Subject: air clamping fixture for our instrument benches

We service field instruments and build our own units. Each has a moulded ABS frame that our fitters trim and wire while holding it by hand. We want an air-operated clamping fixture to hold it, 40 a year for our depots. It is a workshop tool: middle price, sound and repairable.

The frame is 77 x 63 mm and under 15 g. Its underside is flat but for a 1 mm lip at the right-hand end, with two blind holes 4 mm deep, 4.14 and 3.14 mm across, 35 mm apart. It must seat one way round only, with at most 0.1 mm of play either way at the holes. It may be pressed only on a flat, 3 mm thick and 15 mm deep, centred 11 mm in front of the larger hole. Press with 200 N over the last millimetre, and hold against 600 N upward. If air or power fails, the frame stays held. When open, it must lift straight out. Opening or closing should take under a second, 300 times a day, indoors. Other frames will follow, so let us change what the frame sits on and shift the pressing point by 15 mm.

Our benches have four M8 holes on a 120 mm square, the front left one 6 mm further forward; we can drill more. Everything, hoses included, must fit 450 mm wide, 350 mm deep and 150 mm high, and weigh under 3.5 kg.

Air is 5.5 to 6 bar at a series 20 coupling, behind a soft-start dump valve that the stop button drops. The control gives 24 V DC on 5 mm two-core cable. Keep 1/4 inch valve ports and DIN 43650 A connectors, to match our spares.

We assume you have the usual job shop with welding, turning, printing, sheet work and milling, and outside suppliers for castings, mouldings, heat treatment, plating and catalogue parts.

# The design

**1. Two forces, and only one of them from air**

The clamp has to press with 200 N, but resist 600 N, and it must still resist with the air gone. A cylinder straight above the frame would need 600 N / 0.55 MPa = 1,091 mm², a 40 mm bore. It would stand in the way of lifting the frame out, and let go when the air does. A spring that closes and air that opens would survive an air failure, but would put 600 N on the plastic all day. A toggle that passes its dead centre separates the two: air supplies the pressing, and geometry does the holding. I choose a hold-down toggle with a small cylinder lying behind it, which also keeps the height down.

**2. A plate on the bench pattern, with changeable seats**

The base is a 180 x 180 x 18 mm plate of 6061-T6. It covers the bolt pattern with at least 24 mm from hole centre to edge and reaches under the whole frame. The same plate in steel would weigh 18 x 18 x 1.8 cm x 7.85 g = 4.6 kg, over the limit by itself; in aluminium it is 1.6 kg.

The seats could be milled from one thick slab, but then each new frame would need a new slab. So a riser for the clamp, a nest and a rest block are separate, each screwed and dowelled from below. Both seats put the frame 28 mm above the plate.

**3. One way round, without wedging**

A round pin of 4 mm enters the larger hole and a diamond pin of 3 mm the smaller. The unequal sizes stop a reversed frame. Play is 0.14 mm on diameter, so 0.07 mm either way. The diamond is relieved toward the round pin, and so only stops rotation. Each pin has a land of just 0.8 mm under a long taper, so that a tilted frame does not jam.

**4. Lever lengths and the lock**

The arm's pivot is 52.5 mm from the pad and 12.5 mm from the links. At 600 N the links therefore carry 600 x 52.5 / 12.5 = 2,520 N. They push up on two 29 mm levers, which pull on the base.

The levers stop 2 degrees past centre, where a bush in the links' nose lands on the arm. Load on the pad then drives the linkage harder onto its stop. This is the only lock, and it needs no air.

With 1 mm of pad travel left, the lever gains about 7 to 1 and the arm gives back 0.24. At 5.5 bar a 20 mm bore pushes 173 N, so the pad gets 173 x 7 x 0.24, about 290 N before friction. A 16 mm bore would give about 185 N, too little even without friction.

Unlocking from 200 N at the pad takes about 100 N at the rod, an estimate still to be tested. The cylinder pulls 286 mm² x 0.55 MPa = 157 N.

The 25.5 mm working stroke swings the arm 91 degrees and takes the pad clear of the frame. The cylinder has 27 mm; the spare 1.5 mm lies at the clamped end, so the toggle's stop, not the piston, ends the stroke.

**5. A cylinder that finds its own line**

The cylinder tilts about 16 degrees as the lever swings, so it hangs by its nose on two bronze sleeves. One U-shaped bracket carries both, so their holes are reamed in line. The cylinder floats 0.6 mm each way to line up with the links. The sleeves are 9.6 mm across, which leaves a wall of only 0.8 mm round the sunk screw heads.

**6. Soft sheet, hard pivots**

From the middle outward lie the arm's tails, then the links and base uprights in one plane, then the levers, all of 2 mm sheet with 0.15 mm side play. At 300 cycles a day bare sheet holes would wear, so the toggle's pivots turn on or in hardened, greased bushes. The rod end, with at most 188 N, turns straight on its hardened pin. At 600 N:

- Arm: 600 x 40 = 24,000 N mm at the link hole, over two 10 x 2 mm tails with 6 mm holes, gives 459 MPa. Plain S355 would yield, so it is hardened C45. Tempered to the standard's 490 MPa yield it would pass by only 7%, so the drawing must still set a higher hardness.
- Levers: 1,260 N each. Their outward crank of 1.5 mm adds bending, up to 366 MPa in all, so they are hardened C45 too.
- Link rivet: 2,520 / (2 x 12.25 mm²) = 103 MPa in shear. Annealed 304 yields in shear at roughly 120 MPa. The margin is thin, but the rivet must be soft enough to spin over.
- Lever and rod pins: 1,260 N x 2.15 mm on a 3.97 mm shank gives 441 MPa in bending, so they are case-hardened 16MnCr5.

The arm is folded to a U whose 6 mm slot lets the M5 spindle slide. Two saddle washers bridge the slot.

**7. Valve beside the plate, clamped when off**

The valve and coil are over 136 mm long, and the plate's free front left corner is only about 100 mm wide. A larger plate would add mass for nothing, so the valve bolts to the bench.

It is a bought 5/2 pilot valve with spring return, Rp1/4 ports and a 4.8 W coil, which draws 0.2 A. With the coil off, air goes to the cylinder's rear and clamps. The opposite connection would open the clamp in a power cut while air remained. The price is that a coil wire breaking while the clamp is open will shut it. That could crush a fitter's fingers, so before release the air to the cylinder's rear must pass through a two-hand valve, which vents that line unless both buttons are held. The model below still lacks it, and tests must then show that a cut coil wire no longer shuts the clamp, and that letting go of either button stops the arm before a hand can reach it.

Two 4 mm tubes loop to the tilting cylinder; one is tied to its barrel, the other to the first tube. A 0.5 mm restrictor in each barb holds the speed to about 100 mm/s, by slowing the air that leaves. The two-hand valve will empty the rear before each opening, and the arm would fly up, so throttles that slow only the air going in must replace the restrictors; they also let the rear empty quickly when a button is let go. The model below still has the restrictors. The plug has an indicator lamp and a suppressor, and the manual override allows setting up without power.

**Making, at 40 a year**

- No piece justifies a die. Plate and blocks are milled, with the plate's top and dowel holes in one set-up.
- Bracket, base halves, links, levers, arm and saddle washers are laser cut, and bent where needed. Pivot holes are drilled and reamed in jigs; those in arm and levers are ground after hardening. Both are baked after zinc plating.
- The base halves bend at a 2 mm inside radius, equal to their thickness, because the larger radius that plain S355 needs would foul the levers. They are therefore cut from cold-forming S355MC.
- Bushes, pins, rivets, rod end and sleeves are turned.
- Cylinder, valve, coil, connector, locating pins, spindle, pad and fittings are bought.

**Assembly and service**

1. Dowel and screw the blocks to the plate; press in the locating pins.
2. Press the clamp dowels into the riser and lay the bracket over them.
3. Stack the toggle on its rivets with grease, spin them over, then pin on the levers and fit the spindle.
4. Screw the toggle down through the bracket with four M4 screws.
5. Screw the rod end and barbs to the cylinder, hang it on its sleeves and pin the rod end.
6. Build up the valve, bolt it down, then run and tie the tubes.
7. Test at low pressure, lay in a frame, and set the pad with the spindle nuts.

The spindle with its bonded pad, the cylinder and the valve come off with hand tools. Worn riveted pivots mean a new toggle.

**Check against the request**

- 200 N over the last millimetre: about 290 N before friction. A coefficient of 0.1 in the greased pivots leaves about 230 N, and the cylinder's seals take more; to be tested, and if it falls short the bore must grow to 25 mm. The nuts set the final force.
- 600 N held: to be tested. The stresses above stay below yield, at the link rivet only just, and so too in the arm until its hardness is set; a pull test must also prove the base feet and screws.
- Held without air or power: met by the lock, whose stop could sit 0.5 mm out before it is lost, and the valve's rest position.
- Sound in daily use: missed while a broken coil wire can shut the open clamp on a hand. Still to be worked out are the two-hand valve's type, the place of its buttons, too far apart for one hand to press both, and its tubes and throttles.
- One way round, 0.1 mm play: met, 0.07 mm.
- Pressing place: met; the 11 mm pad fits the 15 mm flat.
- Lifts straight out: met at 91 degrees, with the pad 14 mm clear of the frame's left edge. The angle is sensitive to length errors near the open end, so each fixture is checked.
- Under a second: 25.5 / 100 = 0.26 s expected with the restrictors; to be tested with the two-hand valve and throttles, up to full pressing force.
- 300 cycles a day: to be tested.
- Pressing point shifts 15 mm: met, 17 mm toward the pivot with the washers' lips still beside the straight rails. Seats change by screws and dowels, but the screws are under the plate, which must first be unbolted from the bench.
- Bench holes: met, with 8.5 mm holes on your pattern; the valve needs four more drilled, on 70 x 63 mm.
- 450 x 350 x 150 mm: open until the two-hand valve and its buttons are placed; without them about 370 x 285 with tubes and cable, and 126 high when open.
- 3.5 kg: estimated at 2.6 to 2.9 kg without the two-hand valve and its buttons; to be weighed with them.
- Air, 24 V supply, ports and connector: met with a series 20 plug, 24 V coil, Rp1/4 valve ports and DIN 43650 A connector, but the two-hand valve's ports are still to be checked against your 1/4 inch.
- Repairable: met except for the riveted toggle, which is replaced whole. Would your depots accept a spare toggle, changed with four screws and the rod pin?
- Middle price: not costed; shop hours and suppliers' prices must be added up before release.

design.py (build123d, millimetres) builds the pieces and their assembly, and ends with product, the parts list, where each made piece names the folder of its shop programs. Its other words: bodies: what moves as one, the first standing still; joins: how the copies of a body hold; joints: a tree, each at 0 in the pose drawn; after: joints that move first; holds_by: the pair that keeps a setting, or hand, or load; stops: copies that meet at the end of a range; loops: pins that close a linkage; cables: drawn only; order: each copy with the way it comes from, and how far; show: about six seconds of the product at work; stands: false if it is held, hung or bolted down; mounted: what a wall, door or bench holds; comes_out: pulls right out; in_place: wound, tied or threaded where it sits; yearly: how many are made in a year; spec: the ratings, loads, sizes and flows of such a product; drives: what moves each axis; tools: tool points with their payload. Part 1 of 2:

FILE: design.py
"""Pneumatic toggle clamp fixture: plate, blocks and hold-down toggle, with a bought air cylinder and 5/2 solenoid valve."""
from math import atan2, cos, degrees, dist, pi, radians, sin, tan

from build123d import *


# ---------------------------------------------------------------- threads and standard parts
PITCH = {3: 0.5, 4: 0.7, 5: 0.8}
TAP_DRILL = {3: 2.5, 4: 3.3, 5: 4.2}
CLEARANCE = {3: 3.4, 4: 4.5, 5: 5.5}
G14, G14_PITCH, G14_DRILL = 13.16, 1.337, 11.8  # ISO 7-1 Rp1/4 ports; the taper of the R1/4 fittings is drawn parallel
G18, G18_PITCH = 9.73, 0.907  # ISO 7-1 Rp1/8
DRILL_POINT = 140
LEAD_IN, EDGE = 0.4, 0.3
TUBE_D, M5_SEAL = 4, 0.8
RING_GRIP, RING_SQUEEZE = 0.97, 0.07  # a flat seal as free: its bore over the thread's size, and its share of squeeze at each face

# ---------------------------------------------------------------- plate and blocks
PLATE, PLATE_T = 180, 18
MOUNT_D, MOUNT_EDGE, MOUNT_SHIFT = 8.5, 30, 6  # the front left hole is set forward
MOUNT_HOLES = [(MOUNT_EDGE, MOUNT_EDGE - MOUNT_SHIFT), (PLATE - MOUNT_EDGE, MOUNT_EDGE),
               (PLATE - MOUNT_EDGE, PLATE - MOUNT_EDGE), (MOUNT_EDGE, PLATE - MOUNT_EDGE)]
TOOLING_D, TOOLING_HOLES = 3, [(72, 31), (112, 157)]
SPARE_D, SPARE_DEPTH, SPARE_HOLES = 2, 5, [(x, y) for x in (54, 62) for y in (88, 98)]
CLAMP_Y = 92  # the clamp's middle plane
RISER, RISER_AT = (31, 44, 22), (81.5, CLAMP_Y)
NEST, NEST_AT = (15, 31, 28), (121.5, 92)
REST, REST_AT = (15, 26, 28), (156.5, 94)
RISER_SCREWS, RISER_DOWELS = [(0, -14), (0, 14)], [(-9, 0), (9, 0)]
NEST_SCREWS, NEST_DOWELS = [(0, 0)], [(0, -11), (0, 9)]
REST_SCREWS, REST_DOWELS = [(0, 0)], [(0, -9), (0, 8)]
BLOCK_THREAD, BLOCK_DRILL, SINK_D, SINK_DEPTH = 10, 12.5, 10, 6
DOWEL_D, DOWEL_L, DOWEL_TIGHT, DOWEL_SLIP, DOWEL_DEPTH = 4, 16, 3.99, 4.03, 10
ROUND_PIN, DIAMOND_PIN = (4, 3), (3, 2)  # head and shank; unequal, so that the moulding seats one way round only
LOCATOR_Y, LOCATOR_UP, LOCATOR_SHANK, LOCATOR_DEPTH, LOCATOR_PRESS, LOCATOR_EDGE = 103, 3.5, 6, 7.5, 0.015, 0.2  # ground s6 shanks in H7 holes
LOCATOR_LAND, LOCATOR_TIP, LOCATOR_PLAY = 0.8, 1, 0.14  # the land is too short to wedge in a tilted hole; the nose leads in 1 or more
DIAMOND = (1, 2.6)
CLAMP_HOLES = [(x, y) for x in (-11, 11) for y in (-10.5, 10.5)]  # close to the uprights, so the feet bend little
CLAMP_THREAD, CLAMP_DRILL = 9, 11
CLAMP_DOWELS = [(x, 14) for x in (-6.5, 6.5)]  # through the toggle's rear foot and the cylinder bracket into the riser
CLAMP_DOWEL_D, CLAMP_DOWEL_L, CLAMP_DOWEL_TIGHT, CLAMP_DOWEL_SLIP, CLAMP_DOWEL_DEPTH = 3, 10, 2.99, 3.05, 7
MOUNT_Z = PLATE_T + RISER[2]
SEAT_Z = PLATE_T + NEST[2]
BLOCKS = [(RISER_AT, RISER_SCREWS, RISER_DOWELS), (NEST_AT, NEST_SCREWS, NEST_DOWELS), (REST_AT, REST_SCREWS, REST_DOWELS)]
PLATE_SCREWS = [(x + u, y + v) for (x, y), screws, _ in BLOCKS for u, v in screws]
PLATE_DOWELS = [(x + u, y + v) for (x, y), _, dowels in BLOCKS for u, v in dowels]

# ---------------------------------------------------------------- toggle linkage; pivots as (x, z)
LEVER_L, PAST_CENTRE = 29, 2  # the stop may stray 0.5 before the lock is lost
PIVOT_T, PIVOT_A, PIVOT_B = (37.5, 70.5), (71, 66), (83, 51)
PIVOT_C = (83.5, PIVOT_A[1])
LEVER_LEAN = degrees(atan2(PIVOT_C[0] - PIVOT_B[0], PIVOT_C[1] - PIVOT_B[1])) + PAST_CENTRE
PIVOT_D = (PIVOT_B[0] + LEVER_L * sin(radians(LEVER_LEAN)), PIVOT_B[1] + LEVER_L * cos(radians(LEVER_LEAN)))
SHEET, SIDE_PLAY, TAIL_GAP = 2, 0.15, 0.2
TAIL_OUT = TAIL_GAP / 2 + SHEET  # half widths, from the middle plane outward
LINK_IN = TAIL_OUT + SIDE_PLAY
LINK_OUT = LINK_IN + SHEET
LEVER_IN = LINK_OUT + SIDE_PLAY
LEVER_OUT = LEVER_IN + SHEET
PIN_D, PIN_PLAY, BUSH_HOLE, COLLAR_D = 4, 0.03, 6, 8
BUSH_D, BUSH_TIGHT = 5.97, 6.02  # a bush that the arm turns on, and one that is pressed into sheet
RIVET_D, RIVET_HEAD_D, RIVET_HEAD_H, RIVET_RIM, RIVET_CROWN = 3.95, 6, 1, 0.3, 2
RIVET_TAPER = (0.5, 0.8)  # the tail's lead before it is spun over: its rise and length
PIN_HEAD_D, PIN_HEAD_H, PIN_CENTRE_D, PIN_CENTRE_DEPTH = 7, 3.5, 3, 2
PIN_TAIL, PIN_NOSE = 1.8, (0.7, 1.1)  # the nose draws the holes into line: its rise and length
PIN_GRIP, UNDERCUT_R, UNDERCUT = 2 * LEVER_OUT + 0.4, 0.5, 0.15
CLIP_GROOVE, CLIP_T, CLIP_SLOT = 3.2, 0.6, 0.7  # DIN 6799
BRACKET_T, BRACKET_R, BRACKET_EYE, BRACKET_TOE, BRACKET_TOE_R, BRACKET_HOLE = 2.5, 2, 7, 10.5, 4, 9.8
BRACKET_OUT = RISER[1] / 2
BASE_R, BASE_FOOT, BASE_L, BASE_EYE, BASE_SHOULDER, BASE_STEP, BASE_CORNER = 2, 17.3, RISER[0], 4, 16.5, 12.5, 4
BASE_Z = MOUNT_Z + BRACKET_T
LEVER_W, LEVER_R, CRANK_ANGLE, CRANK_FLAT, CRANK_AT = 9.5, 3, 24, 2, 3.5
CRANK_RUN = 2 * (LEVER_R + SHEET / 2) * sin(radians(CRANK_ANGLE)) + CRANK_FLAT * cos(radians(CRANK_ANGLE))
LEVER_BRIDGE = LEVER_L - 2 * (CRANK_AT + CRANK_RUN)
ARM_H, ARM_L, ARM_SLOT, ARM_TAIL, SPREAD_ANGLE = 10, 60, 6, 24, 35
ARM_R = ARM_SLOT / 2
ARM_MID = ARM_R + SHEET / 2
SPREAD_FLAT = (ARM_MID - (TAIL_GAP + SHEET) / 2 - 2 * ARM_MID * (1 - cos(radians(SPREAD_ANGLE)))) / sin(radians(SPREAD_ANGLE))
ARM_STRAIGHT = ARM_L - ARM_R - SHEET - ARM_TAIL - 2 * ARM_MID * sin(radians(SPREAD_ANGLE)) - SPREAD_FLAT * cos(radians(SPREAD_ANGLE))
ARM_HOLES = [0, PIVOT_C[0] - PIVOT_A[0]]
LINK_EYE, LINK_BUSH_EYE = 4, 4.5
WAIST, WAIST_R = 0.7, 16  # the link's rear edge is hollowed, and passes the base's eye with 1 to spare
STOP = (PIVOT_C[0] + 9.5, PIVOT_A[1] + ARM_H / 2 + BUSH_D / 2)  # this bush lands on the arm, just past centre
LINK_HOLES = [(x - PIVOT_C[0], z - PIVOT_C[1]) for x, z in (PIVOT_C, PIVOT_D, STOP)]
SPINDLE_X, SPINDLE_L, SPINDLE_HEAD, M5_FLATS, THIN_NUT = 123.5, 30, 3.5, 8, 2.5
SADDLE_T, SADDLE_R, SADDLE_L, SADDLE_LIP_L, SADDLE_LIP_H, SADDLE_INSIDE = 1.5, 1.2, 15, 9, 2, 12.4
PAD_D, PAD_FLOOR, PAD_SQUEEZE = 11, 2, 0.85  # 0.35 of the squeeze takes up the pivots' play; the nuts set the force
WORK_T = 3
PAD_Z = SEAT_Z + WORK_T - PAD_SQUEEZE

# ---------------------------------------------------------------- cylinder, bought; z along the rod, from the trunnion
BORE, BARREL_D, ROD_SIZE, FULL_STROKE = 20, 22, 6, 27
STROKE = FULL_STROKE - 1.5  # the rest stays free in front, so the toggle's stop ends the stroke
UNIT_PLAY = 0.04  # between the fixed and the moving part of a bought unit
ROD_D = ROD_SIZE - UNIT_PLAY
REACH = dist(PIVOT_T, PIVOT_D)
TILT = degrees(atan2(PIVOT_D[1] - PIVOT_T[1], PIVOT_D[0] - PIVOT_T[0]))
HEAD_D, HEAD_FRONT, HEAD_BACK, HEAD_CHAMFER = 25, 9.5, -12.5, 1
BARREL_L, CAP_L = 60, 9
BARREL_BACK = HEAD_BACK - BARREL_L
BEADS, BEAD_W, BEAD_DEPTH = (1.5, BARREL_L - 4.5, BARREL_L - 2), 1.5, 0.4  # where the barrel is rolled onto its heads
SPIGOT_L, PISTON_L, CAP_RELIEF = 8.5, 16, (16, 1)
PORT_Z, PORT_SEAT, PORT_SEAT_D, PORT_THREAD, PORT_DEPTH = -1, 11.8, 10, 4.6, 5.8
DUCT_D, DUCT_X, DUCT_L = 2, 6.8, 19  # front port to the piston
CAP_SINK_D, CAP_SINK, CAP_THREAD, CAP_DUCT = 12.5, 3.5, 5.5, 4.2
SLEEVE_D, SLEEVE_SEAT, SLEEVE_SEAT_D, SLEEVE_FLANGE, SLEEVE_FLANGE_T = 9.6, 11, 9.65, 10.8, 0.9
SLEEVE_SINK, SLEEVE_FLOOR = 8, 6.5  # DIN 974-1 counterbore for an M4 cap screw
TRUNNION_THREAD, TRUNNION_FLOAT = 7, 0.6  # the cylinder floats sideways, and lines itself up with the links
SLEEVE_L = BRACKET_OUT + TRUNNION_FLOAT - SLEEVE_SEAT
PISTON_Z = BARREL_BACK + SPIGOT_L + STROKE
STUD_L, STUD_TIP, STUD_RELIEF_D, STUD_RELIEF, STUD_THREAD, STUD_DRILL = 7, 0.5, 3, 1.5, 8.5, 10
EYE_D, EYE_REACH, EYE_FLAT = 8, 9, 5.5
ROD_TIP = REACH - EYE_REACH - PISTON_Z  # from the back of the piston
TIE_Z, TIE_W, TIE_T, TIE_ANGLE = -36, 3.5, 1, 85

# ---------------------------------------------------------------- valve, bought; x along the spool, y to the back, z up from the bench
VALVE_AT, VALVE_TURN, AXIS_Z = (-46.8, 9.3), 5.5, 33
BODY_L, BODY_W, BODY_BOTTOM, BODY_TOP, BODY_CHAMFER = 82, 45, 6, 47, 1.5
POCKET, POCKET_X, POCKET_DEPTH, POCKET_R = 29, 20.5, 13, 5.5
HOUSING_T, HOUSING_R, HOUSING_H, HOUSING_PLAY, FOOT_W, FOOT_CORNER = 1.5, 1.5, 49, 0.5, 74, 4
HOUSING_W = BODY_W + HOUSING_PLAY + 2 * HOUSING_T
FOOT_HOLE, FOOT_PITCH = 5, (70, 63)
HOUSING_SCREW_X, HOUSING_SCREW_Z, PORT_CLEAR = 27, 10.5, 18
OUTLET_X, EXHAUST_X, G14_THREAD, G14_DEPTH, G14_MALE = 11.5, 21, 10.5, 13, 8
PORTS = [(-OUTLET_X, -1), (OUTLET_X, -1), (0, 1), (-EXHAUST_X, 1), (EXHAUST_X, 1)]  # x and side: A, B, the supply and both exhausts
SPOOL_BORE, CHAMBER_D = 12, 15
CHAMBERS = [(-23, -16.5), (-12.7, -7.5), (-3.7, 3.7), (7.5, 12.7), (16.5, 23)]  # exhaust, A, supply, B, exhaust
OUTLET_THROAT, EXHAUST_THROAT, SUPPLY_THROAT = (10.1, 3.8), (19.75, 5), 6  # x and diameter
NECK_D, LAND_W, END_LAND_AT, SPOOL_SHIFT = 7, 3.6, 25, 5
SPOOL_LANDS = [CHAMBERS[0][1], *CHAMBERS[2], CHAMBERS[4][0]]
SPOOL_L, SPOOL_X = BODY_L - SPOOL_SHIFT, -SPOOL_SHIFT / 2
END_CAP, END_CAP_T, END_CAP_SCREW_Y, END_CAP_VENT, COUNTERSINK_D = (36, 24), 3, 12.5, 3, 6.72
SCREW_DEPTH, SHORT_SCREW, PILOT_SCREW = 8, 8, 20
BLOCK, BLOCK_R = (17, 43, 28), 1
BLOCK_X = -BODY_L / 2 - BLOCK[0]  # the pilot block's outer face
BLOCK_SCREWS, RETAINER_SCREWS = [(-17.5, 10), (17.5, -10)], [(-18, -10.5), (18, 10.5)]
NOTCH_R, NOTCH_DEPTH, RETAINER_T = 4.5, 4, 2.5
OVERRIDE_X, OVERRIDE_D, OVERRIDE_SINK, OVERRIDE_H, OVERRIDE_TURN = 6, 8, 2, 2.8, 90
OVERRIDE_STEM = (5, 8)
ARMATURE_D = 9
COIL_L, COIL_W, COIL_R, COIL_FACE = 35, 30, 7, 17.5
COIL_X = BLOCK_X - RETAINER_T
PLUG_X, PLUG_W, PLUG_H, PLUG_WALL, PLUG_SEAL_T, INSERT_H, PLUG_PILLAR = -78, 28, 28, 1.5, 1.5, 11, 6  # DIN 43650 A
PLUG_RIB, PLUG_RIB_X, PLUG_SINK_D, PLUG_SINK = (1.4, 0.5), 8, 9, 1
BLADE, BLADE_PITCH, CONTACT = (6, 0.8, 11), 18, (7.6, 2.4)  # DIN 43650 A
GLAND_D, GLAND_L, GLAND_Z, GLAND_THREAD, CABLE_D, WIRE_D = 22, 20, 15, 18.6, 5, 1.5  # PG11
TERMINAL = (5, 4, 6.5)  # its mouth faces the gland, 9.5 from the wall
LAMP_X, LAMP_D, LAMP_H, SUPPRESSOR, SUPPRESSOR_AT = 6.5, 3, 13, (6, 1.8, 13), (-8.5, 10.9)

LOW = (Align.CENTER, Align.CENTER, Align.MIN)
HIGH = (Align.CENTER, Align.CENTER, Align.MAX)


# ================================================================ sketches and cutters
def section(points):
    """The half section of a round piece, from (diameter, z) points."""
    with BuildSketch(Plane.XZ) as sketch:
        with BuildLine():
            Polyline([(d / 2, z) for d, z in points], close=True)
        make_face()
    return sketch.sketch


def drilled(d, depth, lead=0.0, flat=False, thread=None):
    """A hole down from z = 0, with its lead-in and drill point. thread: (major diameter, depth)."""
    mouth = thread[0] if thread else d
    points = [(0, 0), (mouth + 2 * lead, 0)] + ([(mouth, -lead)] if lead else [])
    if thread:
        points += [(mouth, -thread[1]), (d, -thread[1])]
    points += [(d, -depth), (0, -depth - (0 if flat else d / 2 / tan(radians(DRILL_POINT / 2))))]
    with BuildPart(mode=Mode.PRIVATE) as cutter:
        revolve(section(points), Axis.Z)
    return cutter.part


def tapped(size, thread, depth, flat=False):
    return drilled(TAP_DRILL[size], depth, flat=flat, thread=(size, thread))


def facing(point, normal):
    """A place on a face, with z along the face's normal."""
    return Location(Plane(point, z_dir=normal))


def hexagon(flats, z=0.0):
    with BuildSketch(Plane.XY.offset(z)) as sketch:
        RegularPolygon(flats / 2, 6, major_radius=False)
    return sketch.sketch


def hex_body(flats, z0, z1):
    """A hexagon with its corners turned off at 30 degrees."""
    corner, edge = flats * 1.16, flats * 0.05
    with BuildPart(mode=Mode.PRIVATE) as body:
        extrude(hexagon(flats, z0), z1 - z0)
        revolve(section([(0, z0), (flats * 0.98, z0), (corner, z0 + edge), (corner, z1 - edge), (flats * 0.98, z1), (0, z1)]), Axis.Z, mode=Mode.INTERSECT)
    return body.part


def strip(plane, start, runs, thickness, heading=0):
    """The edge view of bent sheet. runs: flat lengths, and (angle, inside radius) for bends."""
    with BuildSketch(plane) as sketch:
        with BuildLine():
            at = Vector(start)
            for run in runs:
                if isinstance(run, tuple):
                    at = JernArc(at, (cos(radians(heading)), sin(radians(heading))), run[1] + thickness / 2, run[0]) @ 1
                    heading += run[0]
                else:
                    at = PolarLine(at, run, heading) @ 1
        trace(line_width=thickness)
    return sketch.sketch


def tangent(point, centre, radius, side):
    """Where a line from the point touches the circle; side 1 or -1."""
    reach = dist(point, centre)
    angle = atan2(point[1] - centre[1], point[0] - centre[0]) + side * atan2((reach ** 2 - radius ** 2) ** 0.5, radius)
    return centre[0] + radius * cos(angle), centre[1] + radius * sin(angle)


# ================================================================ plate and blocks
def make_base_plate():
    with BuildPart() as plate:
        Box(PLATE, PLATE, PLATE_T, align=Align.MIN)
        chamfer(plate.edges().filter_by(Plane.XY), LEAD_IN)
        with Locations([(x, y, PLATE_T) for x, y in MOUNT_HOLES]):
            CounterSinkHole(MOUNT_D / 2, MOUNT_D / 2 + LEAD_IN, counter_sink_angle=90)
        with Locations([(x, y, PLATE_T) for x, y in PLATE_DOWELS]):
            CounterSinkHole(DOWEL_TIGHT / 2, DOWEL_TIGHT / 2 + LEAD_IN, counter_sink_angle=90)
        with Locations([(x, y, PLATE_T) for x, y in TOOLING_HOLES]):
            Hole(TOOLING_D / 2)
        with Locations([(x, y, PLATE_T) for x, y in SPARE_HOLES]):
            add(drilled(SPARE_D, SPARE_DEPTH), mode=Mode.SUBTRACT)
        with Locations([facing((x, y, 0), (0, 0, -1)) for x, y in PLATE_SCREWS]):
            CounterBoreHole(CLEARANCE[5] / 2, SINK_D / 2, SINK_DEPTH)
    return plate.part


def block(size, screws, dowels):
    """A block that is screwed and dowelled from below."""
    with BuildPart(mode=Mode.PRIVATE) as body:
        Box(*size, align=LOW)
        chamfer(body.edges().filter_by(Plane.XY), LEAD_IN)
        with Locations([facing((x, y, 0), (0, 0, -1)) for x, y in screws]):
            add(tapped(5, BLOCK_THREAD, BLOCK_DRILL), mode=Mode.SUBTRACT)
        with Locations([facing((x, y, 0), (0, 0, -1)) for x, y in dowels]):
            add(drilled(DOWEL_SLIP, DOWEL_DEPTH, LEAD_IN), mode=Mode.SUBTRACT)
    return body.part


def make_riser():
    with BuildPart() as riser:
        add(block(RISER, RISER_SCREWS, RISER_DOWELS))
        with Locations([(x, y, RISER[2]) for x, y in CLAMP_HOLES]):
            add(tapped(4, CLAMP_THREAD, CLAMP_DRILL), mode=Mode.SUBTRACT)
        with Locations([(x, y, RISER[2]) for x, y in CLAMP_DOWELS]):
            add(drilled(CLAMP_DOWEL_TIGHT, CLAMP_DOWEL_DEPTH, EDGE), mode=Mode.SUBTRACT)
    return riser.part


def make_nest():
    with BuildPart() as nest:
        add(block(NEST, NEST_SCREWS, NEST_DOWELS))
        with Locations((0, LOCATOR_Y - NEST_AT[1], NEST[2])):
            add(drilled(ROUND_PIN[1], LOCATOR_DEPTH, LOCATOR_EDGE), mode=Mode.SUBTRACT)
    return nest.part


def make_rest_block():
    with BuildPart() as rest:
        add(block(REST, REST_SCREWS, REST_DOWELS))
        with Locations((0, LOCATOR_Y - REST_AT[1], REST[2])):
            add(drilled(DIAMOND_PIN[1], LOCATOR_DEPTH, LOCATOR_EDGE), mode=Mode.SUBTRACT)
    return rest.part


def make_workpiece():
    """The customer's moulding: a windowed frame with a long side arm. Its origin is on the round locating pin."""
    with BuildPart() as work:
        with BuildSketch():
            Polygon((-18, -49.5), (11, -49.5), (12.5, -5.5), (53, -5.5), (53, 4), (-10, 4), (-10, -7), (-13, -7), (-13, -5), (-15, -5), (-15, -8),
                    (-17.5, -8), (-17.5, -22), (-19, -24), (-19, -28), (-18, -30), align=None)
            with Locations((-0.5, -37.5)):
                Rectangle(15.5, 17.5, mode=Mode.SUBTRACT)
            with Locations((0, -19.5), (-2.2, -23.5), (2, -23.5)):
                Circle(0.9, mode=Mode.SUBTRACT)
        extrude(amount=WORK_T)
        with BuildSketch(Plane.XY.offset(WORK_T)):  # rims
            Polygon((-18, -49.5), (11, -49.5), (12.5, -5.5), (10.5, -5.5), (9, -47.5), (-16, -47.5), (-16, -30), (-18, -30), align=None)
        extrude(amount=1)
        with BuildSketch(Plane.XY.offset(WORK_T)):  # side arm
            Polygon((-10, -3.5), (10.5, -3.5), (10.5, -5.5), (53, -5.5), (53, 4), (-10, 4), align=None)
        extrude(amount=3)
        with BuildSketch(Plane.XY.offset(6)):
            with Locations((19, -0.75), (46.5, -0.75)):
                Rectangle(7, 5.5)
        extrude(amount=-1.5, mode=Mode.SUBTRACT)
        with Locations((14, -0.75, 6), (41, -0.75, 6)):
            Box(2, 9.5, 1, align=LOW)
        with Locations((53.5, -1, 3)):  # end flange, nose and hook
            Box(3, 12, 8)
        with Locations(facing((54.5, -2, 3), (1, 0, 0))):
            Cone(3.5, 1.2, 3.5, align=LOW)
        with Locations(facing((54, 4, 5), (0, 1, 0))):
            Cylinder(1.8, 8, align=LOW)
        with Locations((54, 11.5, 5)):
            Sphere(2.2)
        for x, (head, _) in ((0, ROUND_PIN), (REST_AT[0] - NEST_AT[0], DIAMOND_PIN)):
            with Locations((x, 0, 0)):
                Cylinder((head + LOCATOR_PLAY) / 2, LOCATOR_UP + 0.5, align=LOW, mode=Mode.SUBTRACT)
    return work.part


def locator(head, seat):
    """A locating pin: its shoulder stands on z = 0, with a short land and a long nose above it."""
    tight = seat + LOCATOR_PRESS
    with BuildPart(mode=Mode.PRIVATE) as pin:
        revolve(section([(0, -LOCATOR_SHANK), (tight - 2 * EDGE, -LOCATOR_SHANK), (tight, EDGE - LOCATOR_SHANK), (tight, 0),
                         (head, 0), (head, LOCATOR_LAND), (LOCATOR_TIP, LOCATOR_UP), (0, LOCATOR_UP)]), Axis.Z)
    return pin.part


def make_round_pin():
    with BuildPart() as pin:
        add(locator(*ROUND_PIN))
    return pin.part


def make_diamond_pin():
    """Relieved toward the round pin, so that it only keeps the moulding from turning"""
    across, along = DIAMOND
    with BuildPart() as pin:
        add(locator(*DIAMOND_PIN))
        with BuildSketch():
            Circle(DIAMOND_PIN[0])
            Polygon((across, 0), (0, along), (-across, 0), (0, -along), align=None, mode=Mode.SUBTRACT)
        extrude(amount=LOCATOR_UP, mode=Mode.SUBTRACT)
    return pin.part


# ================================================================ toggle clamp
def bracket_cheek():
    """The bracket's side, above its bend; x from the riser's middle, y up from its top."""
    half, root = RISER[0] / 2, BRACKET_T + BRACKET_R
    eye, toe, heel = (PIVOT_T[0] - RISER_AT[0], PIVOT_T[1] - MOUNT_Z), (half, BRACKET_TOE), (-half, root)
    with BuildSketch() as cheek:
        Polygon(heel, (half, root), toe, tangent(toe, eye, BRACKET_EYE, 1), tangent(heel, eye, BRACKET_EYE, -1), align=None)
        fillet(cheek.vertices().sort_by_distance((*toe, 0))[0], BRACKET_TOE_R)
        with Locations(eye):
            Circle(BRACKET_EYE)
    return cheek.sketch


BRACKET_FLOOR = 2 * (BRACKET_OUT - BRACKET_T - BRACKET_R)


def make_cylinder_bracket():
    """One U, so that both trunnion holes are reamed in line and stay so."""
    start = (BRACKET_T / 2 - BRACKET_OUT, BRACKET_T + BRACKET_R)
    with BuildPart() as bracket:
        extrude(strip(Plane.YZ, start, [(90, BRACKET_R), BRACKET_FLOOR, (90, BRACKET_R)], BRACKET_T, -90), RISER[0] / 2, both=True)
        with BuildSketch(Plane.XZ.offset(BRACKET_OUT), Plane.XZ.offset(BRACKET_T - BRACKET_OUT)):
            add(bracket_cheek())
            with Locations((PIVOT_T[0] - RISER_AT[0], PIVOT_T[1] - MOUNT_Z)):
                Circle(BRACKET_HOLE / 2, mode=Mode.SUBTRACT)
        extrude(amount=-BRACKET_T)
        with Locations(CLAMP_HOLES):
            Hole(CLEARANCE[4] / 2, BRACKET_T)
        with Locations(CLAMP_DOWELS):
            Hole(CLAMP_DOWEL_SLIP / 2, BRACKET_T)
    return bracket.part


BASE_PIVOTS = [(x - RISER_AT[0], z - BASE_Z) for x, z in (PIVOT_A, PIVOT_B)]


def base_upright():
    """The base half's upright, above its bend."""
    left, root, eye = -RISER[0] / 2, SHEET + BASE_R, BASE_PIVOTS[0]
    step, corner = (left + BASE_STEP, BASE_SHOULDER), (left + BASE_L, BASE_SHOULDER)
    with BuildSketch() as upright:
        Polygon((left, root), (left + BASE_L, root), corner, step, tangent(step, eye, BASE_EYE, 1), tangent((left, root), eye, BASE_EYE, -1), align=None)
        fillet([upright.vertices().sort_by_distance((*p, 0))[0] for p in (step, corner)], BASE_CORNER)
        with Locations(eye):
            Circle(BASE_EYE)
    return upright.sketch


def make_front_base_half():
    with BuildPart() as base:
        extrude(strip(Plane.YZ.offset(-RISER[0] / 2), (-BASE_FOOT, SHEET / 2), [BASE_FOOT - LINK_OUT - BASE_R, (90, BASE_R)], SHEET), BASE_L, (1, 0, 0))
        with BuildSketch(Plane.XZ.offset(LINK_IN)):
            add(base_upright())
            with Locations(BASE_PIVOTS[0]):
                Circle(PIN_D / 2, mode=Mode.SUBTRACT)
            with Locations(BASE_PIVOTS[1]):
                Circle(BUSH_HOLE / 2, mode=Mode.SUBTRACT)
        extrude(amount=SHEET)
        with Locations([(x, y) for x, y in CLAMP_HOLES if y < 0]):
            Hole(CLEARANCE[4] / 2, SHEET)
    return base.part


def make_rear_base_half():
    with BuildPart() as base:
        add(make_front_base_half())
        mirror(about=Plane.XZ, mode=Mode.REPLACE)
        with Locations(CLAMP_DOWELS):
            Hole(CLAMP_DOWEL_SLIP / 2, SHEET)
    return base.part


LEVER_END = LEVER_W / 2 + CRANK_AT
LEVER_RUNS = [LEVER_END, (CRANK_ANGLE, LEVER_R), CRANK_FLAT, (-CRANK_ANGLE, LEVER_R), LEVER_BRIDGE,
              (-CRANK_ANGLE, LEVER_R), CRANK_FLAT, (CRANK_ANGLE, LEVER_R), LEVER_END]


def make_lever():
    """Cranked outward, so that it passes over the rivet heads."""
    with BuildPart() as lever:
        extrude(strip(Plane.XZ, (-LEVER_W / 2, SHEET / 2), LEVER_RUNS, SHEET), LEVER_W, both=True)
        with BuildSketch():
            SlotCenterPoint((LEVER_L / 2, 0), (0, 0), LEVER_W)
        extrude(amount=3 * SHEET, both=True, mode=Mode.INTERSECT)
        with Locations((0, 0), (LEVER_L, 0)):
            Hole(PIN_D / 2)
    return lever.part


LINK_BORES = [PIN_D, BUSH_HOLE, PIN_D]


def link_outline():
    top = Vector(LINK_HOLES[1])
    with BuildSketch() as outline:
        Polygon(*LINK_HOLES[::-1], align=None)
        offset(amount=LINK_EYE)
        with Locations(top):
            Circle(LINK_BUSH_EYE)
        with Locations(top / 2 + top.normalized().rotate(Axis.Z, 90) * (LINK_EYE - WAIST + WAIST_R)):
            Circle(WAIST_R, mode=Mode.SUBTRACT)
    return outline.sketch


def make_link():
    with BuildPart() as link:
        extrude(link_outline(), SHEET, (0, 0, 1))
        for place, d in zip(LINK_HOLES, LINK_BORES):
            with Locations(place):
                Hole(d / 2)
    return link.part


ARM_SIDE = [ARM_H / 2 + ARM_TAIL, (-SPREAD_ANGLE, ARM_R), SPREAD_FLAT, (SPREAD_ANGLE, ARM_R), ARM_STRAIGHT]
ARM_RUNS = ARM_SIDE + [(180, ARM_R)] + ARM_SIDE[::-1]


def make_arm():
    """One strip folded to a U, its two tails side by side at the pivots."""
    with BuildPart() as arm:
        extrude(strip(Plane.XY, (-ARM_H / 2, -(TAIL_GAP + SHEET) / 2), ARM_RUNS, SHEET), ARM_H / 2, both=True)
        with BuildSketch(Plane.XZ):
            Rectangle(ARM_H, 2 * ARM_H, align=(Align.MAX, Align.CENTER))
            Circle(ARM_H / 2, mode=Mode.SUBTRACT)
            with Locations([(x, 0) for x in ARM_HOLES]):
                Circle(BUSH_HOLE / 2)
        extrude(amount=ARM_H, both=True, mode=Mode.SUBTRACT)
    return arm.part


def make_saddle_washer():
    flat, lip = SADDLE_INSIDE / 2 - SADDLE_R, SADDLE_LIP_L / 2
    with BuildPart() as washer:
        extrude(strip(Plane.YZ, (-(SADDLE_INSIDE + SADDLE_T) / 2, -SADDLE_R), [(-90, SADDLE_R), 2 * flat, (-90, SADDLE_R)], SADDLE_T, 90), lip, both=True)
        with BuildSketch():
            with BuildLine():
                ThreePointArc((lip, -flat), (SADDLE_L / 2, 0), (lip, flat))
                Line((lip, flat), (0, flat))
                Line((lip, -flat), (0, -flat))
                mirror(about=Plane.YZ)
            make_face()
        extrude(amount=SADDLE_T, dir=(0, 0, 1))
        with BuildSketch(Plane.XZ.offset(SADDLE_INSIDE / 2), Plane.XZ.offset(-SADDLE_INSIDE / 2 - SADDLE_T)):
            with BuildLine():
                ThreePointArc((-lip, -SADDLE_R), (0, -SADDLE_R - SADDLE_LIP_H), (lip, -SADDLE_R))
                Line((lip, -SADDLE_R), (-lip, -SADDLE_R))
            make_face()
        extrude(amount=SADDLE_T, dir=(0, -1, 0))
        Hole(CLEARANCE[5] / 2)
    return washer.part


def make_pivot_bush():
    """Clamped by its rivet; the inner member turns on it"""
    with BuildPart() as bush:
        Cylinder(BUSH_D / 2, 2 * LINK_IN)
        chamfer(bush.edges().filter_by(GeomType.CIRCLE), EDGE)
        Hole(PIN_D / 2)
    return bush.part


def make_lever_bush():
    """Pressed into both base halves, which its collar spaces; the lever pin turns in it"""
    with BuildPart() as bush:
        Cylinder(BUSH_TIGHT / 2, 2 * LINK_OUT)
        chamfer(bush.edges().filter_by(GeomType.CIRCLE), EDGE)
        Cylinder(COLLAR_D / 2, 2 * LINK_IN)
        Hole(PIN_D / 2)
    return bush.part


def make_link_bush():
    """Pressed in flush, and shut in between the rod end and a lever; the rod pin turns in it"""
    with BuildPart() as bush:
        Cylinder(BUSH_TIGHT / 2, SHEET, align=LOW)
        chamfer(bush.edges().filter_by(GeomType.CIRCLE).sort_by(Axis.Z)[-1], EDGE)
        Hole(PIN_D / 2)
    return bush.part


def rivet_head(z):
    with BuildSketch(Plane.XZ) as head:
        with BuildLine():
            Polyline((RIVET_HEAD_D / 2, z + RIVET_RIM), (RIVET_HEAD_D / 2, z), (0, z), (0, z + RIVET_HEAD_H), (RIVET_CROWN / 2, z + RIVET_HEAD_H))
            TangentArc((RIVET_CROWN / 2, z + RIVET_HEAD_H), (RIVET_HEAD_D / 2, z + RIVET_RIM), tangent=(1, 0))
        make_face()
    return head.sketch


def make_short_rivet():
    """As spun over."""
    with BuildPart() as rivet:
        revolve(rivet_head(LINK_OUT), Axis.Z)
        mirror(about=Plane.XY)
        Cylinder(RIVET_D / 2, 2 * LINK_OUT)
    return rivet.part


PIN_SHANK, PIN_L = PIN_D - PIN_PLAY, PIN_GRIP + CLIP_SLOT + PIN_TAIL


def pin_shank():
    """Below a head at z = 0: undercut, journal, groove for the clip and nose"""
    rise, run = PIN_NOSE
    with BuildPart(mode=Mode.PRIVATE) as pin:
        revolve(section([(0, 0), (PIN_SHANK, 0), (PIN_SHANK, -PIN_GRIP), (CLIP_GROOVE, -PIN_GRIP), (CLIP_GROOVE, -PIN_GRIP - CLIP_SLOT),
                         (PIN_SHANK, -PIN_GRIP - CLIP_SLOT), (PIN_SHANK, run - PIN_L), (PIN_SHANK - 2 * rise, -PIN_L), (0, -PIN_L)]), Axis.Z)
        with Locations((0, 0, -UNDERCUT_R)):
            Torus(PIN_SHANK / 2 - UNDERCUT + UNDERCUT_R, UNDERCUT_R, mode=Mode.SUBTRACT)
    return pin.part


def make_rod_pin():
    with BuildPart() as pin:
        Cylinder(PIN_HEAD_D / 2, PIN_HEAD_H, align=LOW)
        chamfer(pin.edges().sort_by(Axis.Z)[-1], LEAD_IN)
        with Locations((0, 0, PIN_HEAD_H)):
            add(drilled(PIN_CENTRE_D, PIN_CENTRE_DEPTH), mode=Mode.SUBTRACT)
        add(pin_shank())
    return pin.part


def make_lever_pin():
    """Domed like the rivets. Each lever is free on it, and finds the rod pin by itself."""
    with BuildPart() as pin:
        revolve(rivet_head(0), Axis.Z)
        add(pin_shank())
    return pin.part


def make_pad():
    with BuildPart() as pad:
        Cylinder(PAD_D / 2, PAD_FLOOR + SPINDLE_HEAD, align=LOW)
        chamfer(pad.edges().sort_by(Axis.Z)[0], 1)
        extrude(hexagon(M5_FLATS, PAD_FLOOR), SPINDLE_HEAD, mode=Mode.SUBTRACT)
    return pad.part


# ================================================================ cylinder, bought whole; its seals, bush and bumpers are left undrawn
def make_front_head():
    with BuildPart() as head:
        with Locations((0, 0, HEAD_BACK)):
            Cylinder(HEAD_D / 2, HEAD_FRONT - HEAD_BACK, align=LOW)
            chamfer(head.edges().filter_by(GeomType.CIRCLE), HEAD_CHAMFER)
            Cylinder(BORE / 2, SPIGOT_L, align=HIGH)
        Hole(ROD_SIZE / 2)
        with Locations([facing((0, side * SLEEVE_SEAT, 0), (0, side, 0)) for side in (-1, 1)]):
            Cylinder(SLEEVE_SEAT_D / 2, HEAD_D / 2, align=LOW, mode=Mode.SUBTRACT)
            Cylinder(4 / 2, TRUNNION_THREAD, align=HIGH, mode=Mode.SUBTRACT)
        with Locations(facing((PORT_SEAT, 0, PORT_Z), (1, 0, 0))):
            Cylinder(PORT_SEAT_D / 2, HEAD_D / 2, align=LOW, mode=Mode.SUBTRACT)
            add(tapped(5, PORT_THREAD, PORT_DEPTH, flat=True), mode=Mode.SUBTRACT)
        with Locations(facing((DUCT_X, 0, HEAD_BACK - SPIGOT_L), (0, 0, -1))):
            add(drilled(DUCT_D, DUCT_L), mode=Mode.SUBTRACT)
    return head.part


def make_rear_cap():
    with BuildPart() as cap:
        Cylinder(BARREL_D / 2, CAP_L, align=HIGH)
        chamfer(cap.edges().sort_by(Axis.Z)[0], HEAD_CHAMFER)
        Cylinder(BORE / 2, SPIGOT_L, align=LOW)
        with Locations((0, 0, SPIGOT_L)):
            CounterBoreHole(CAP_DUCT / 2, CAP_RELIEF[0] / 2, CAP_RELIEF[1])
        with Locations(facing((0, 0, -CAP_L), (0, 0, -1))):
            CounterBoreHole(5 / 2, CAP_SINK_D / 2, CAP_SINK, CAP_SINK + CAP_THREAD)
    return cap.part


def make_barrel():
    root = BARREL_D - 2 * BEAD_DEPTH
    bead = [(BARREL_D, -BEAD_W / 2), (root, -BEAD_W / 6), (root, BEAD_W / 6), (BARREL_D, BEAD_W / 2)]
    with BuildPart() as tube:
        revolve(section([(BORE, 0), (BARREL_D, 0), *[(d, at + z) for at in BEADS for d, z in bead], (BARREL_D, BARREL_L), (BORE, BARREL_L)]), Axis.Z)
    return tube.part


def make_piston_rod():
    """With its piston, and a female M4 end."""
    with BuildPart() as rod:
        Cylinder(ROD_D / 2, ROD_TIP, align=LOW)
        chamfer(rod.edges().sort_by(Axis.Z)[-1], EDGE)
        Cylinder((BORE - UNIT_PLAY) / 2, PISTON_L, align=LOW)
        with Locations((0, 0, ROD_TIP)):
            add(tapped(4, STUD_THREAD, STUD_DRILL), mode=Mode.SUBTRACT)
    return rod.part


# ================================================================ the cylinder's rod end, trunnions and fittings
def stud(z):
    """The outline of an M4 stud below a shoulder at z, from its tip."""
    return [(0, z - STUD_L), (4 - 2 * STUD_TIP, z - STUD_L), (4, z - STUD_L + STUD_TIP), (4, z - STUD_RELIEF), (STUD_RELIEF_D, z - STUD_RELIEF), (STUD_RELIEF_D, z)]


def make_rod_end():
    """Its ball leads it in between the links."""
    with BuildPart() as end:
        revolve(section([*stud(-EYE_REACH), (ROD_D, -EYE_REACH), (ROD_D, 0), (0, 0)]), Axis.Z)
        Sphere(EYE_D / 2)
        with Locations([(0, side * (TAIL_OUT + EYE_D / 2), -EYE_FLAT) for side in (-1, 1)]):
            Box(2 * EYE_D, EYE_D, 2 * EYE_D, align=LOW, mode=Mode.SUBTRACT)
        with Locations(Plane.XZ):
            Hole(PIN_D / 2)
    return end.part


SLEEVE_TOP = SLEEVE_L + SLEEVE_FLANGE_T


def make_trunnion_sleeve():
    with BuildPart() as sleeve:
        revolve(section([(CLEARANCE[4], 0), (SLEEVE_D - 2 * EDGE, 0), (SLEEVE_D, EDGE), (SLEEVE_D, SLEEVE_L), (SLEEVE_FLANGE, SLEEVE_L), (SLEEVE_FLANGE, SLEEVE_TOP),
                         (SLEEVE_SINK, SLEEVE_TOP), (SLEEVE_SINK, SLEEVE_FLOOR), (CLEARANCE[4], SLEEVE_FLOOR)]), Axis.Z)
    return sleeve.part


BARB_HEX, BARB_THREAD = 3.2, 3.3
RESTRICTOR = 0.5  # holds the piston to about 100 mm/s


def make_barb_fitting():
    with BuildPart() as fitting:
        revolve(section([(0, -BARB_THREAD), (4.2, -BARB_THREAD), (5, 0.4 - BARB_THREAD), (5, M5_SEAL), (2.7, M5_SEAL), (2.7, 7), (3.3, 7), (2.4, 9.5), (0, 9.5)]), Axis.Z)
        add(hex_body(M5_FLATS, M5_SEAL, BARB_HEX))
        Hole(RESTRICTOR / 2)
        with Locations((0, 0, 1 - BARB_THREAD)):
            Cylinder(0.9, 15, align=LOW, mode=Mode.SUBTRACT)
    return fitting.part


def cable_tie(circles, width, head):
    """A band round (x, y, radius) circles, with its head at an angle, in degrees, round the first."""
    (x0, y0, r0), (x1, y1, r1) = circles
    with BuildPart() as tie:
        for grow, mode in ((TIE_T, Mode.ADD), (0, Mode.SUBTRACT)):
            turn, spread = atan2(y1 - y0, x1 - x0), atan2((dist((x0, y0), (x1, y1)) ** 2 - (r0 - r1) ** 2) ** 0.5, r0 - r1)
            rim = lambda x, y, r, angle: (x + (r + grow) * cos(turn + angle), y + (r + grow) * sin(turn + angle))
            with BuildSketch():
                with BuildLine():
                    ThreePointArc(rim(x1, y1, r1, -spread), rim(x1, y1, r1, 0), rim(x1, y1, r1, spread))
                    Line(rim(x1, y1, r1, spread), rim(x0, y0, r0, spread))
                    ThreePointArc(rim(x0, y0, r0, spread), rim(x0, y0, r0, radians(180)), rim(x0, y0, r0, -spread))
                    Line(rim(x0, y0, r0, -spread), rim(x1, y1, r1, -spread))
                make_face()
            extrude(amount=width / 2, both=True, mode=mode)
        with Locations(Rot(0, 0, head) * Pos(r0 + 1.8, 0, 0)):
            Box(3, 3.5, width + 1)
    return tie.part


TIE_REACH = (BARREL_D + TUBE_D) / 2 + 0.1
TIE_TUBE = (TIE_REACH * cos(radians(TIE_ANGLE)), -TIE_REACH * sin(radians(TIE_ANGLE)))


def make_barrel_tie():
    return cable_tie([(0, 0, BARREL_D / 2), (*TIE_TUBE, TUBE_D / 2 + 0.1)], TIE_W, 200)


def make_tube_tie():
    return cable_tie([(0, 0, TUBE_D / 2 + 0.2), (0, -TUBE_D - 0.2, TUBE_D / 2 + 0.2)], 2.5, 0)


# ================================================================ valve, bought whole; its pilot stage, spring and seals are left undrawn
BODY_SCREWS = [*[(4, facing((-BODY_L / 2, y, AXIS_Z + z), (-1, 0, 0))) for y, z in BLOCK_SCREWS],
               *[(3, facing((BODY_L / 2, side * END_CAP_SCREW_Y, AXIS_Z), (1, 0, 0))) for side in (-1, 1)],
               *[(4, facing((side * HOUSING_SCREW_X, -BODY_W / 2, HOUSING_SCREW_Z), (0, -1, 0))) for side in (-1, 1)]]


def make_valve_body():
    """Five ports, two positions"""
    end, side = BODY_L / 2, BODY_W / 2
    with BuildPart() as body:
        with Locations((0, 0, BODY_BOTTOM)):
            Box(BODY_L, BODY_W, BODY_TOP - BODY_BOTTOM, align=LOW)
        chamfer(body.edges().filter_by(Axis.X).group_by(Axis.Z)[-1], BODY_CHAMFER)
        with BuildSketch(Plane.XY.offset(BODY_BOTTOM)):
            with GridLocations(2 * POCKET_X, 0, 2, 1):
                RectangleRounded(POCKET, POCKET, POCKET_R)
        extrude(amount=POCKET_DEPTH, mode=Mode.SUBTRACT)
        for d, (x0, x1) in [(SPOOL_BORE, (-end, end)), *[(CHAMBER_D, room) for room in CHAMBERS]]:
            with Locations(facing((x0, 0, AXIS_Z), (1, 0, 0))):
                Cylinder(d / 2, x1 - x0, align=LOW, mode=Mode.SUBTRACT)
        with Locations([facing((x, way * side, AXIS_Z), (0, way, 0)) for x, way in PORTS]):  # ISO 7-1 Rp1/4
            add(drilled(G14_DRILL, G14_DEPTH, flat=True, thread=(G14, G14_THREAD)), mode=Mode.SUBTRACT)
        for (x, d), way in ((OUTLET_THROAT, -1), (EXHAUST_THROAT, 1), ((0, SUPPLY_THROAT), 1)):
            with Locations([facing((at, 0, AXIS_Z), (0, way, 0)) for at in {-x, x}]):
                Cylinder(d / 2, side, align=LOW, mode=Mode.SUBTRACT)
        for size, place in BODY_SCREWS:
            with Locations(place):
                Hole(size / 2, SCREW_DEPTH)
    return body.part


HOUSING_FOOT = (FOOT_W - HOUSING_W) / 2 - HOUSING_R
HOUSING_WALL = HOUSING_H - 2 * (HOUSING_T + HOUSING_R)
HOUSING_ROOF = HOUSING_W - 2 * (HOUSING_T + HOUSING_R)
HOUSING_RUNS = [HOUSING_FOOT, (90, HOUSING_R), HOUSING_WALL, (-90, HOUSING_R), HOUSING_ROOF, (-90, HOUSING_R), HOUSING_WALL, (90, HOUSING_R), HOUSING_FOOT]


def make_valve_housing():
    with BuildPart() as housing:
        extrude(strip(Plane.YZ, (-FOOT_W / 2, HOUSING_T / 2), HOUSING_RUNS, HOUSING_T), BODY_L / 2, both=True)
        fillet(housing.edges().filter_by(Axis.Z).group_by(Axis.Z)[0], FOOT_CORNER)
        with GridLocations(*FOOT_PITCH, 2, 2):
            Hole(FOOT_HOLE / 2, HOUSING_T)
        with BuildSketch(Plane.XZ):
            with Locations((-OUTLET_X, AXIS_Z), (OUTLET_X, AXIS_Z)):
                Circle(PORT_CLEAR / 2)
            with Locations((-HOUSING_SCREW_X, HOUSING_SCREW_Z), (HOUSING_SCREW_X, HOUSING_SCREW_Z)):
                Circle(CLEARANCE[4] / 2)
        extrude(amount=HOUSING_W, mode=Mode.SUBTRACT)
        with BuildSketch(Plane.XZ):
            with Locations((0, AXIS_Z)):
                SlotCenterToCenter(2 * EXHAUST_X, PORT_CLEAR)
        extrude(amount=-HOUSING_W, mode=Mode.SUBTRACT)
    return housing.part


def make_spool():
    """Four switching lands and two end lands"""
    land = (SPOOL_BORE - UNIT_PLAY) / 2
    with BuildPart() as spool:
        Cylinder(land, SPOOL_L)
        Cylinder(land, 2 * END_LAND_AT, mode=Mode.SUBTRACT)
        Cylinder(NECK_D / 2, SPOOL_L)
        with Locations([(0, 0, z) for z in SPOOL_LANDS]):
            Cylinder(land, LAND_W)
    return spool.part


def make_end_cap():
    with BuildPart() as cap:
        with BuildSketch():
            SlotOverall(*END_CAP)
            Circle(END_CAP_VENT / 2, mode=Mode.SUBTRACT)
        extrude(amount=END_CAP_T)
        with Locations([(way * END_CAP_SCREW_Y, 0, END_CAP_T) for way in (-1, 1)]):
            CounterSinkHole(CLEARANCE[3] / 2, COUNTERSINK_D / 2, counter_sink_angle=90)
    return cap.part


def notches():
    """Corner reliefs for the heads of the pilot block's screws."""
    with BuildSketch() as sketch:
        with Locations([(y + (y > 0) * 2 * NOTCH_R - NOTCH_R, z + (z > 0) * 2 * NOTCH_R - NOTCH_R) for y, z in BLOCK_SCREWS]):
            RectangleRounded(4 * NOTCH_R, 4 * NOTCH_R, NOTCH_R)
    return sketch.sketch


def make_pilot_block():
    """Its outer face is at x = 0, and the spool's axis is x."""
    with BuildPart() as body:
        with BuildSketch(Plane.YZ):
            RectangleRounded(*BLOCK[1:], BLOCK_R)
        extrude(amount=BLOCK[0])
        with BuildSketch(Plane.YZ):
            add(notches())
        extrude(amount=NOTCH_DEPTH, mode=Mode.SUBTRACT)
        with Locations(facing((OVERRIDE_X, -BLOCK[1] / 2, 0), (0, -1, 0))):
            CounterBoreHole(OVERRIDE_STEM[0] / 2, OVERRIDE_D / 2, OVERRIDE_SINK, OVERRIDE_SINK + OVERRIDE_STEM[1])
        with Locations([facing((0, y, z), (-1, 0, 0)) for y, z in BLOCK_SCREWS]):
            Hole(CLEARANCE[4] / 2)
        with Locations([facing((0, y, z), (-1, 0, 0)) for y, z in RETAINER_SCREWS]):
            Hole(3 / 2, SCREW_DEPTH)
    return body.part


def make_override_button():
    """A quarter turn with a screwdriver shifts the valve without the coil."""
    with BuildPart() as button:
        Cylinder(OVERRIDE_D / 2 - 0.25, OVERRIDE_H, align=LOW)
        chamfer(button.edges().sort_by(Axis.Z)[-1], 0.5)
        Cylinder((OVERRIDE_STEM[0] - UNIT_PLAY) / 2, OVERRIDE_STEM[1], align=HIGH)
        with Locations((0, 0, OVERRIDE_H)):
            Box(OVERRIDE_D, 1, 1, align=HIGH, mode=Mode.SUBTRACT)
    return button.part


def make_retainer():
    with BuildPart() as plate:
        with BuildSketch():
            RectangleRounded(*BLOCK[1:], BLOCK_R)
            add(notches(), mode=Mode.SUBTRACT)
            Circle(ARMATURE_D / 2, mode=Mode.SUBTRACT)
            with Locations(RETAINER_SCREWS):
                Circle(CLEARANCE[3] / 2, mode=Mode.SUBTRACT)
        extrude(amount=RETAINER_T)
    return plate.part


ARMATURE_L = RETAINER_T + COIL_L


def make_armature_tube():
    """It carries the coil, and vents the pilot through its stud; z runs outward from the pilot block."""
    with BuildPart() as tube:
        revolve(section([(2, 0), (ARMATURE_D, 0), (ARMATURE_D, ARMATURE_L - 1), (8, ARMATURE_L - 1), (8, ARMATURE_L + 5.5), (2, ARMATURE_L + 5.5)]), Axis.Z)
    return tube.part


BLADE_PLACES = [Pos(0, BLADE_PITCH / 2), Pos(0, -BLADE_PITCH / 2), Pos(BLADE_PITCH / 2, 0) * Rot(0, 0, 90)]
COIL_SOCKET = Pos(PLUG_X - COIL_X, -COIL_FACE, 0) * Rot(90, 0, 0)


def make_coil():
    with BuildPart() as coil:
        with BuildSketch(Plane.YZ):
            RectangleRounded(COIL_W, COIL_W, COIL_R)
        extrude(amount=-COIL_L)
        fillet(coil.edges().group_by(Axis.X)[0], 3)
        with Locations(COIL_SOCKET):
            Box(PLUG_W, PLUG_W, 9, align=HIGH)
            Hole(3 / 2, 8)
            with Locations(BLADE_PLACES):
                Box(*BLADE[:2], 4, align=HIGH, mode=Mode.SUBTRACT)
        with Locations(facing((0, 0, 0), (1, 0, 0))):
            Hole(ARMATURE_D / 2 + 0.05)
    return coil.part


def make_coil_terminal():
    with BuildPart() as blade:
        with Locations((0, 0, -4)):
            Box(*BLADE[:2], BLADE[2] + 4, align=LOW)
    return blade.part


PLUG_INSIDE = PLUG_W - 2 * PLUG_WALL


def make_plug_gasket():
    with BuildPart() as gasket:
        with BuildSketch():
            RectangleRounded(PLUG_W, PLUG_W, 2)
            Circle(CLEARANCE[3] / 2, mode=Mode.SUBTRACT)
            with Locations(BLADE_PLACES):
                Rectangle(BLADE[0] + 0.4, BLADE[1] + 0.4, mode=Mode.SUBTRACT)
        extrude(amount=PLUG_SEAL_T * (1 + 2 * RING_SQUEEZE))
    return gasket.part

def make_plug_housing():
    with BuildPart() as housing:
        with BuildSketch():
            RectangleRounded(PLUG_W, PLUG_W, 2)
        extrude(amount=PLUG_H)
        fillet(housing.edges().group_by(Axis.Z)[-1], 1.2)
        with GridLocations(2 * PLUG_RIB_X, PLUG_W, 2, 2):
            Box(PLUG_RIB[0], 2 * PLUG_RIB[1], PLUG_H - 2, align=LOW)
        with Locations(facing((-PLUG_W / 2, 0, GLAND_Z), (-1, 0, 0))):
            Cylinder(GLAND_D / 2 - 0.4, GLAND_L, align=LOW)
            with Locations([(0, 0, z) for z in range(5, GLAND_L, 2)]):  # grip ribs
                Cylinder(GLAND_D / 2, 1, align=LOW)
            with Locations((0, 0, 6)):
                Cylinder(GLAND_THREAD / 2, GLAND_L, align=LOW, mode=Mode.SUBTRACT)
            Hole(6, 6)
        Box(PLUG_INSIDE, PLUG_INSIDE, INSERT_H, align=LOW, mode=Mode.SUBTRACT)
        Box(PLUG_INSIDE - 1, PLUG_INSIDE - 1, PLUG_H - 2, align=LOW, mode=Mode.SUBTRACT)
        with Locations((0, 0, PLUG_H)):  # the screw's pillar stands on the insert
            Cylinder(PLUG_PILLAR / 2, PLUG_H - INSERT_H, align=HIGH)
            CounterBoreHole(CLEARANCE[3] / 2, PLUG_SINK_D / 2, PLUG_SINK)
    return housing.part


def make_plug_insert():
    with BuildPart() as insert:
        Box(PLUG_INSIDE - 0.2, PLUG_INSIDE - 0.2, INSERT_H, align=LOW)
        Hole(CLEARANCE[3] / 2)
        with Locations(BLADE_PLACES):
            Box(*CONTACT, INSERT_H, align=LOW, mode=Mode.SUBTRACT)
    return insert.part


def make_plug_contact():
    """A socket for the coil's blade, with a screw terminal on top."""
    with BuildPart() as contact:
        Box(*CONTACT, INSERT_H, align=LOW)
        Box(BLADE[0] + 0.3, BLADE[1], BLADE[2] - PLUG_SEAL_T + 0.1, align=LOW, mode=Mode.SUBTRACT)
        with Locations((0, 0, INSERT_H)):
            Box(*TERMINAL, align=LOW)
            Cylinder(1.6, TERMINAL[2] + 1.5, align=LOW)
        with Locations((0, 0, INSERT_H + TERMINAL[2] + 1.5)):
            Box(TERMINAL[0], 0.6, 0.8, align=HIGH, mode=Mode.SUBTRACT)
        with Locations(facing((0, 0, GLAND_Z), (-1, 0, 0))):
            Cylinder(WIRE_D / 2 + 0.15, TERMINAL[0], align=LOW, mode=Mode.SUBTRACT)
    return contact.part


def make_plug_lamp():
    with BuildPart() as lamp:
        Cylinder(LAMP_D / 2, LAMP_H, align=LOW)
        fillet(lamp.edges().sort_by(Axis.Z)[-1], 0.4 * LAMP_D)
    return lamp.part


def make_plug_suppressor():
    with BuildPart() as suppressor:
        Box(*SUPPRESSOR, align=LOW)
        fillet(suppressor.edges().filter_by(Axis.Y).group_by(Axis.Z)[-1], 0.4 * SUPPRESSOR[0])
    return suppressor.part


def make_gland_seal():
    with BuildPart() as seal:
        Cylinder(GLAND_THREAD / 2 - 0.3, 6, align=LOW)
        Hole(CABLE_D / 2)
    return seal.part


def make_gland_nut():
    with BuildPart() as nut:
        Cylinder(GLAND_THREAD / 2, 9, align=LOW)
        add(hex_body(19, 9, 13))
        Hole(4.5)
    return nut.part


# ================================================================ fittings; z runs out of the port
PORT_RING, BUSH_TOP, FITTING_RING, FITTING_TOP, TUBE_STOP = 5, 11, 2.5, 12.5, 3


def make_ring(inside, outside, height):
    with BuildPart() as ring:
        Cylinder(outside / 2, height, align=LOW)
        Hole(inside / 2)
    return ring.part


def make_flat_seal(thread_d, outside, gap):
    with BuildPart() as seal:
        with Locations((0, 0, gap / 2)):
            Cylinder(outside / 2, gap * (1 + 2 * RING_SQUEEZE))
        Hole(RING_GRIP * thread_d / 2)
    return seal.part


def make_reducing_bush():
    with BuildPart() as bush:
        revolve(section([(0, -G14_MALE), (G14 - 1.6, -G14_MALE), (G14, 0.8 - G14_MALE), (G14, PORT_RING), (0, PORT_RING)]), Axis.Z)
        add(hex_body(16, PORT_RING, BUSH_TOP))
        with Locations((0, 0, BUSH_TOP)):
            CounterBoreHole(3.5, G18 / 2, 9)
    return bush.part


def make_tube_fitting():
    with BuildPart() as fitting:
        revolve(section([(0, -6.5), (G18 - 1.2, -6.5), (G18, -5.9), (G18, FITTING_RING), (0, FITTING_RING)]), Axis.Z)
        add(hex_body(12, FITTING_RING, 8))
        add(hex_body(7.5, 8, FITTING_TOP))
        with Locations((0, 0, FITTING_TOP)):
            CounterBoreHole(1.5, TUBE_D / 2 + 0.05, FITTING_TOP - TUBE_STOP)
    return fitting.part


def make_supply_plug():
    """Quick-coupling plug, series 20."""
    with BuildPart() as plug:
        revolve(section([(0, -G14_MALE), (G14 - 1.6, -G14_MALE), (G14, 0.8 - G14_MALE), (G14, PORT_RING), (13, PORT_RING), (13, 26.5), (10, 28.5), (10, 31), (12.5, 33),
                         (12.5, 36.5), (10.5, 38), (10.5, 42), (9, 43), (0, 43)]), Axis.Z)
        add(hex_body(14, PORT_RING, 12))
        Hole(3.5)
    return plug.part


def make_silencer():
    with BuildPart() as silencer:
        revolve(section([(0, -G14_MALE), (G14 - 1.6, -G14_MALE), (G14, 0.8 - G14_MALE), (G14, 0), (15, 0), (15, 3), (13, 3), (13, 9), (10, 11), (0, 11)]), Axis.Z)
        add(hex_body(15, 3, 7))
        with Locations((0, 0, 9)):
            Cylinder(4, 9 + G14_MALE, align=HIGH, mode=Mode.SUBTRACT)
    return silencer.part


# ================================================================ standard parts
def shank(d, length, top=0.0):
    return [(0, -length), (0.77 * d, -length), (d, 0.12 * d - length), (d, top)]


def make_cap_screw(d, length):
    head, key = {4: (7, 3), 5: (8.5, 4)}[d]
    with BuildPart() as screw:
        revolve(section([*shank(d, length), (head, 0), (head, 0.9 * d), (0.9 * head, d), (0, d)]), Axis.Z)
        extrude(hexagon(key, d), -0.55 * d, mode=Mode.SUBTRACT)
    return screw.part


def make_pan_screw(d, length):
    head, high = {3: (5.6, 2.4), 4: (8, 3.1)}[d]
    with BuildPart() as screw:
        revolve(section([*shank(d, length), (head, 0), (head, 0.45 * high), (0.85 * head, 0.8 * high), (0.6 * head, high), (0, high)]), Axis.Z)
        with Locations(Pos(0, 0, high), Pos(0, 0, high) * Rot(0, 0, 90)):
            Box(0.55 * head, 0.22 * d, 0.6 * high, align=HIGH, mode=Mode.SUBTRACT)
    return screw.part


def make_countersunk_screw(length):
    with BuildPart() as screw:
        revolve(section([*shank(3, length, -1.86), (COUNTERSINK_D, 0), (0, 0)]), Axis.Z)
        extrude(hexagon(2), -1.3, mode=Mode.SUBTRACT)
    return screw.part


def make_spindle():
    with BuildPart() as bolt:
        revolve(section([*shank(5, SPINDLE_L), (0, 0)]), Axis.Z)
        add(hex_body(M5_FLATS, 0, SPINDLE_HEAD))
    return bolt.part
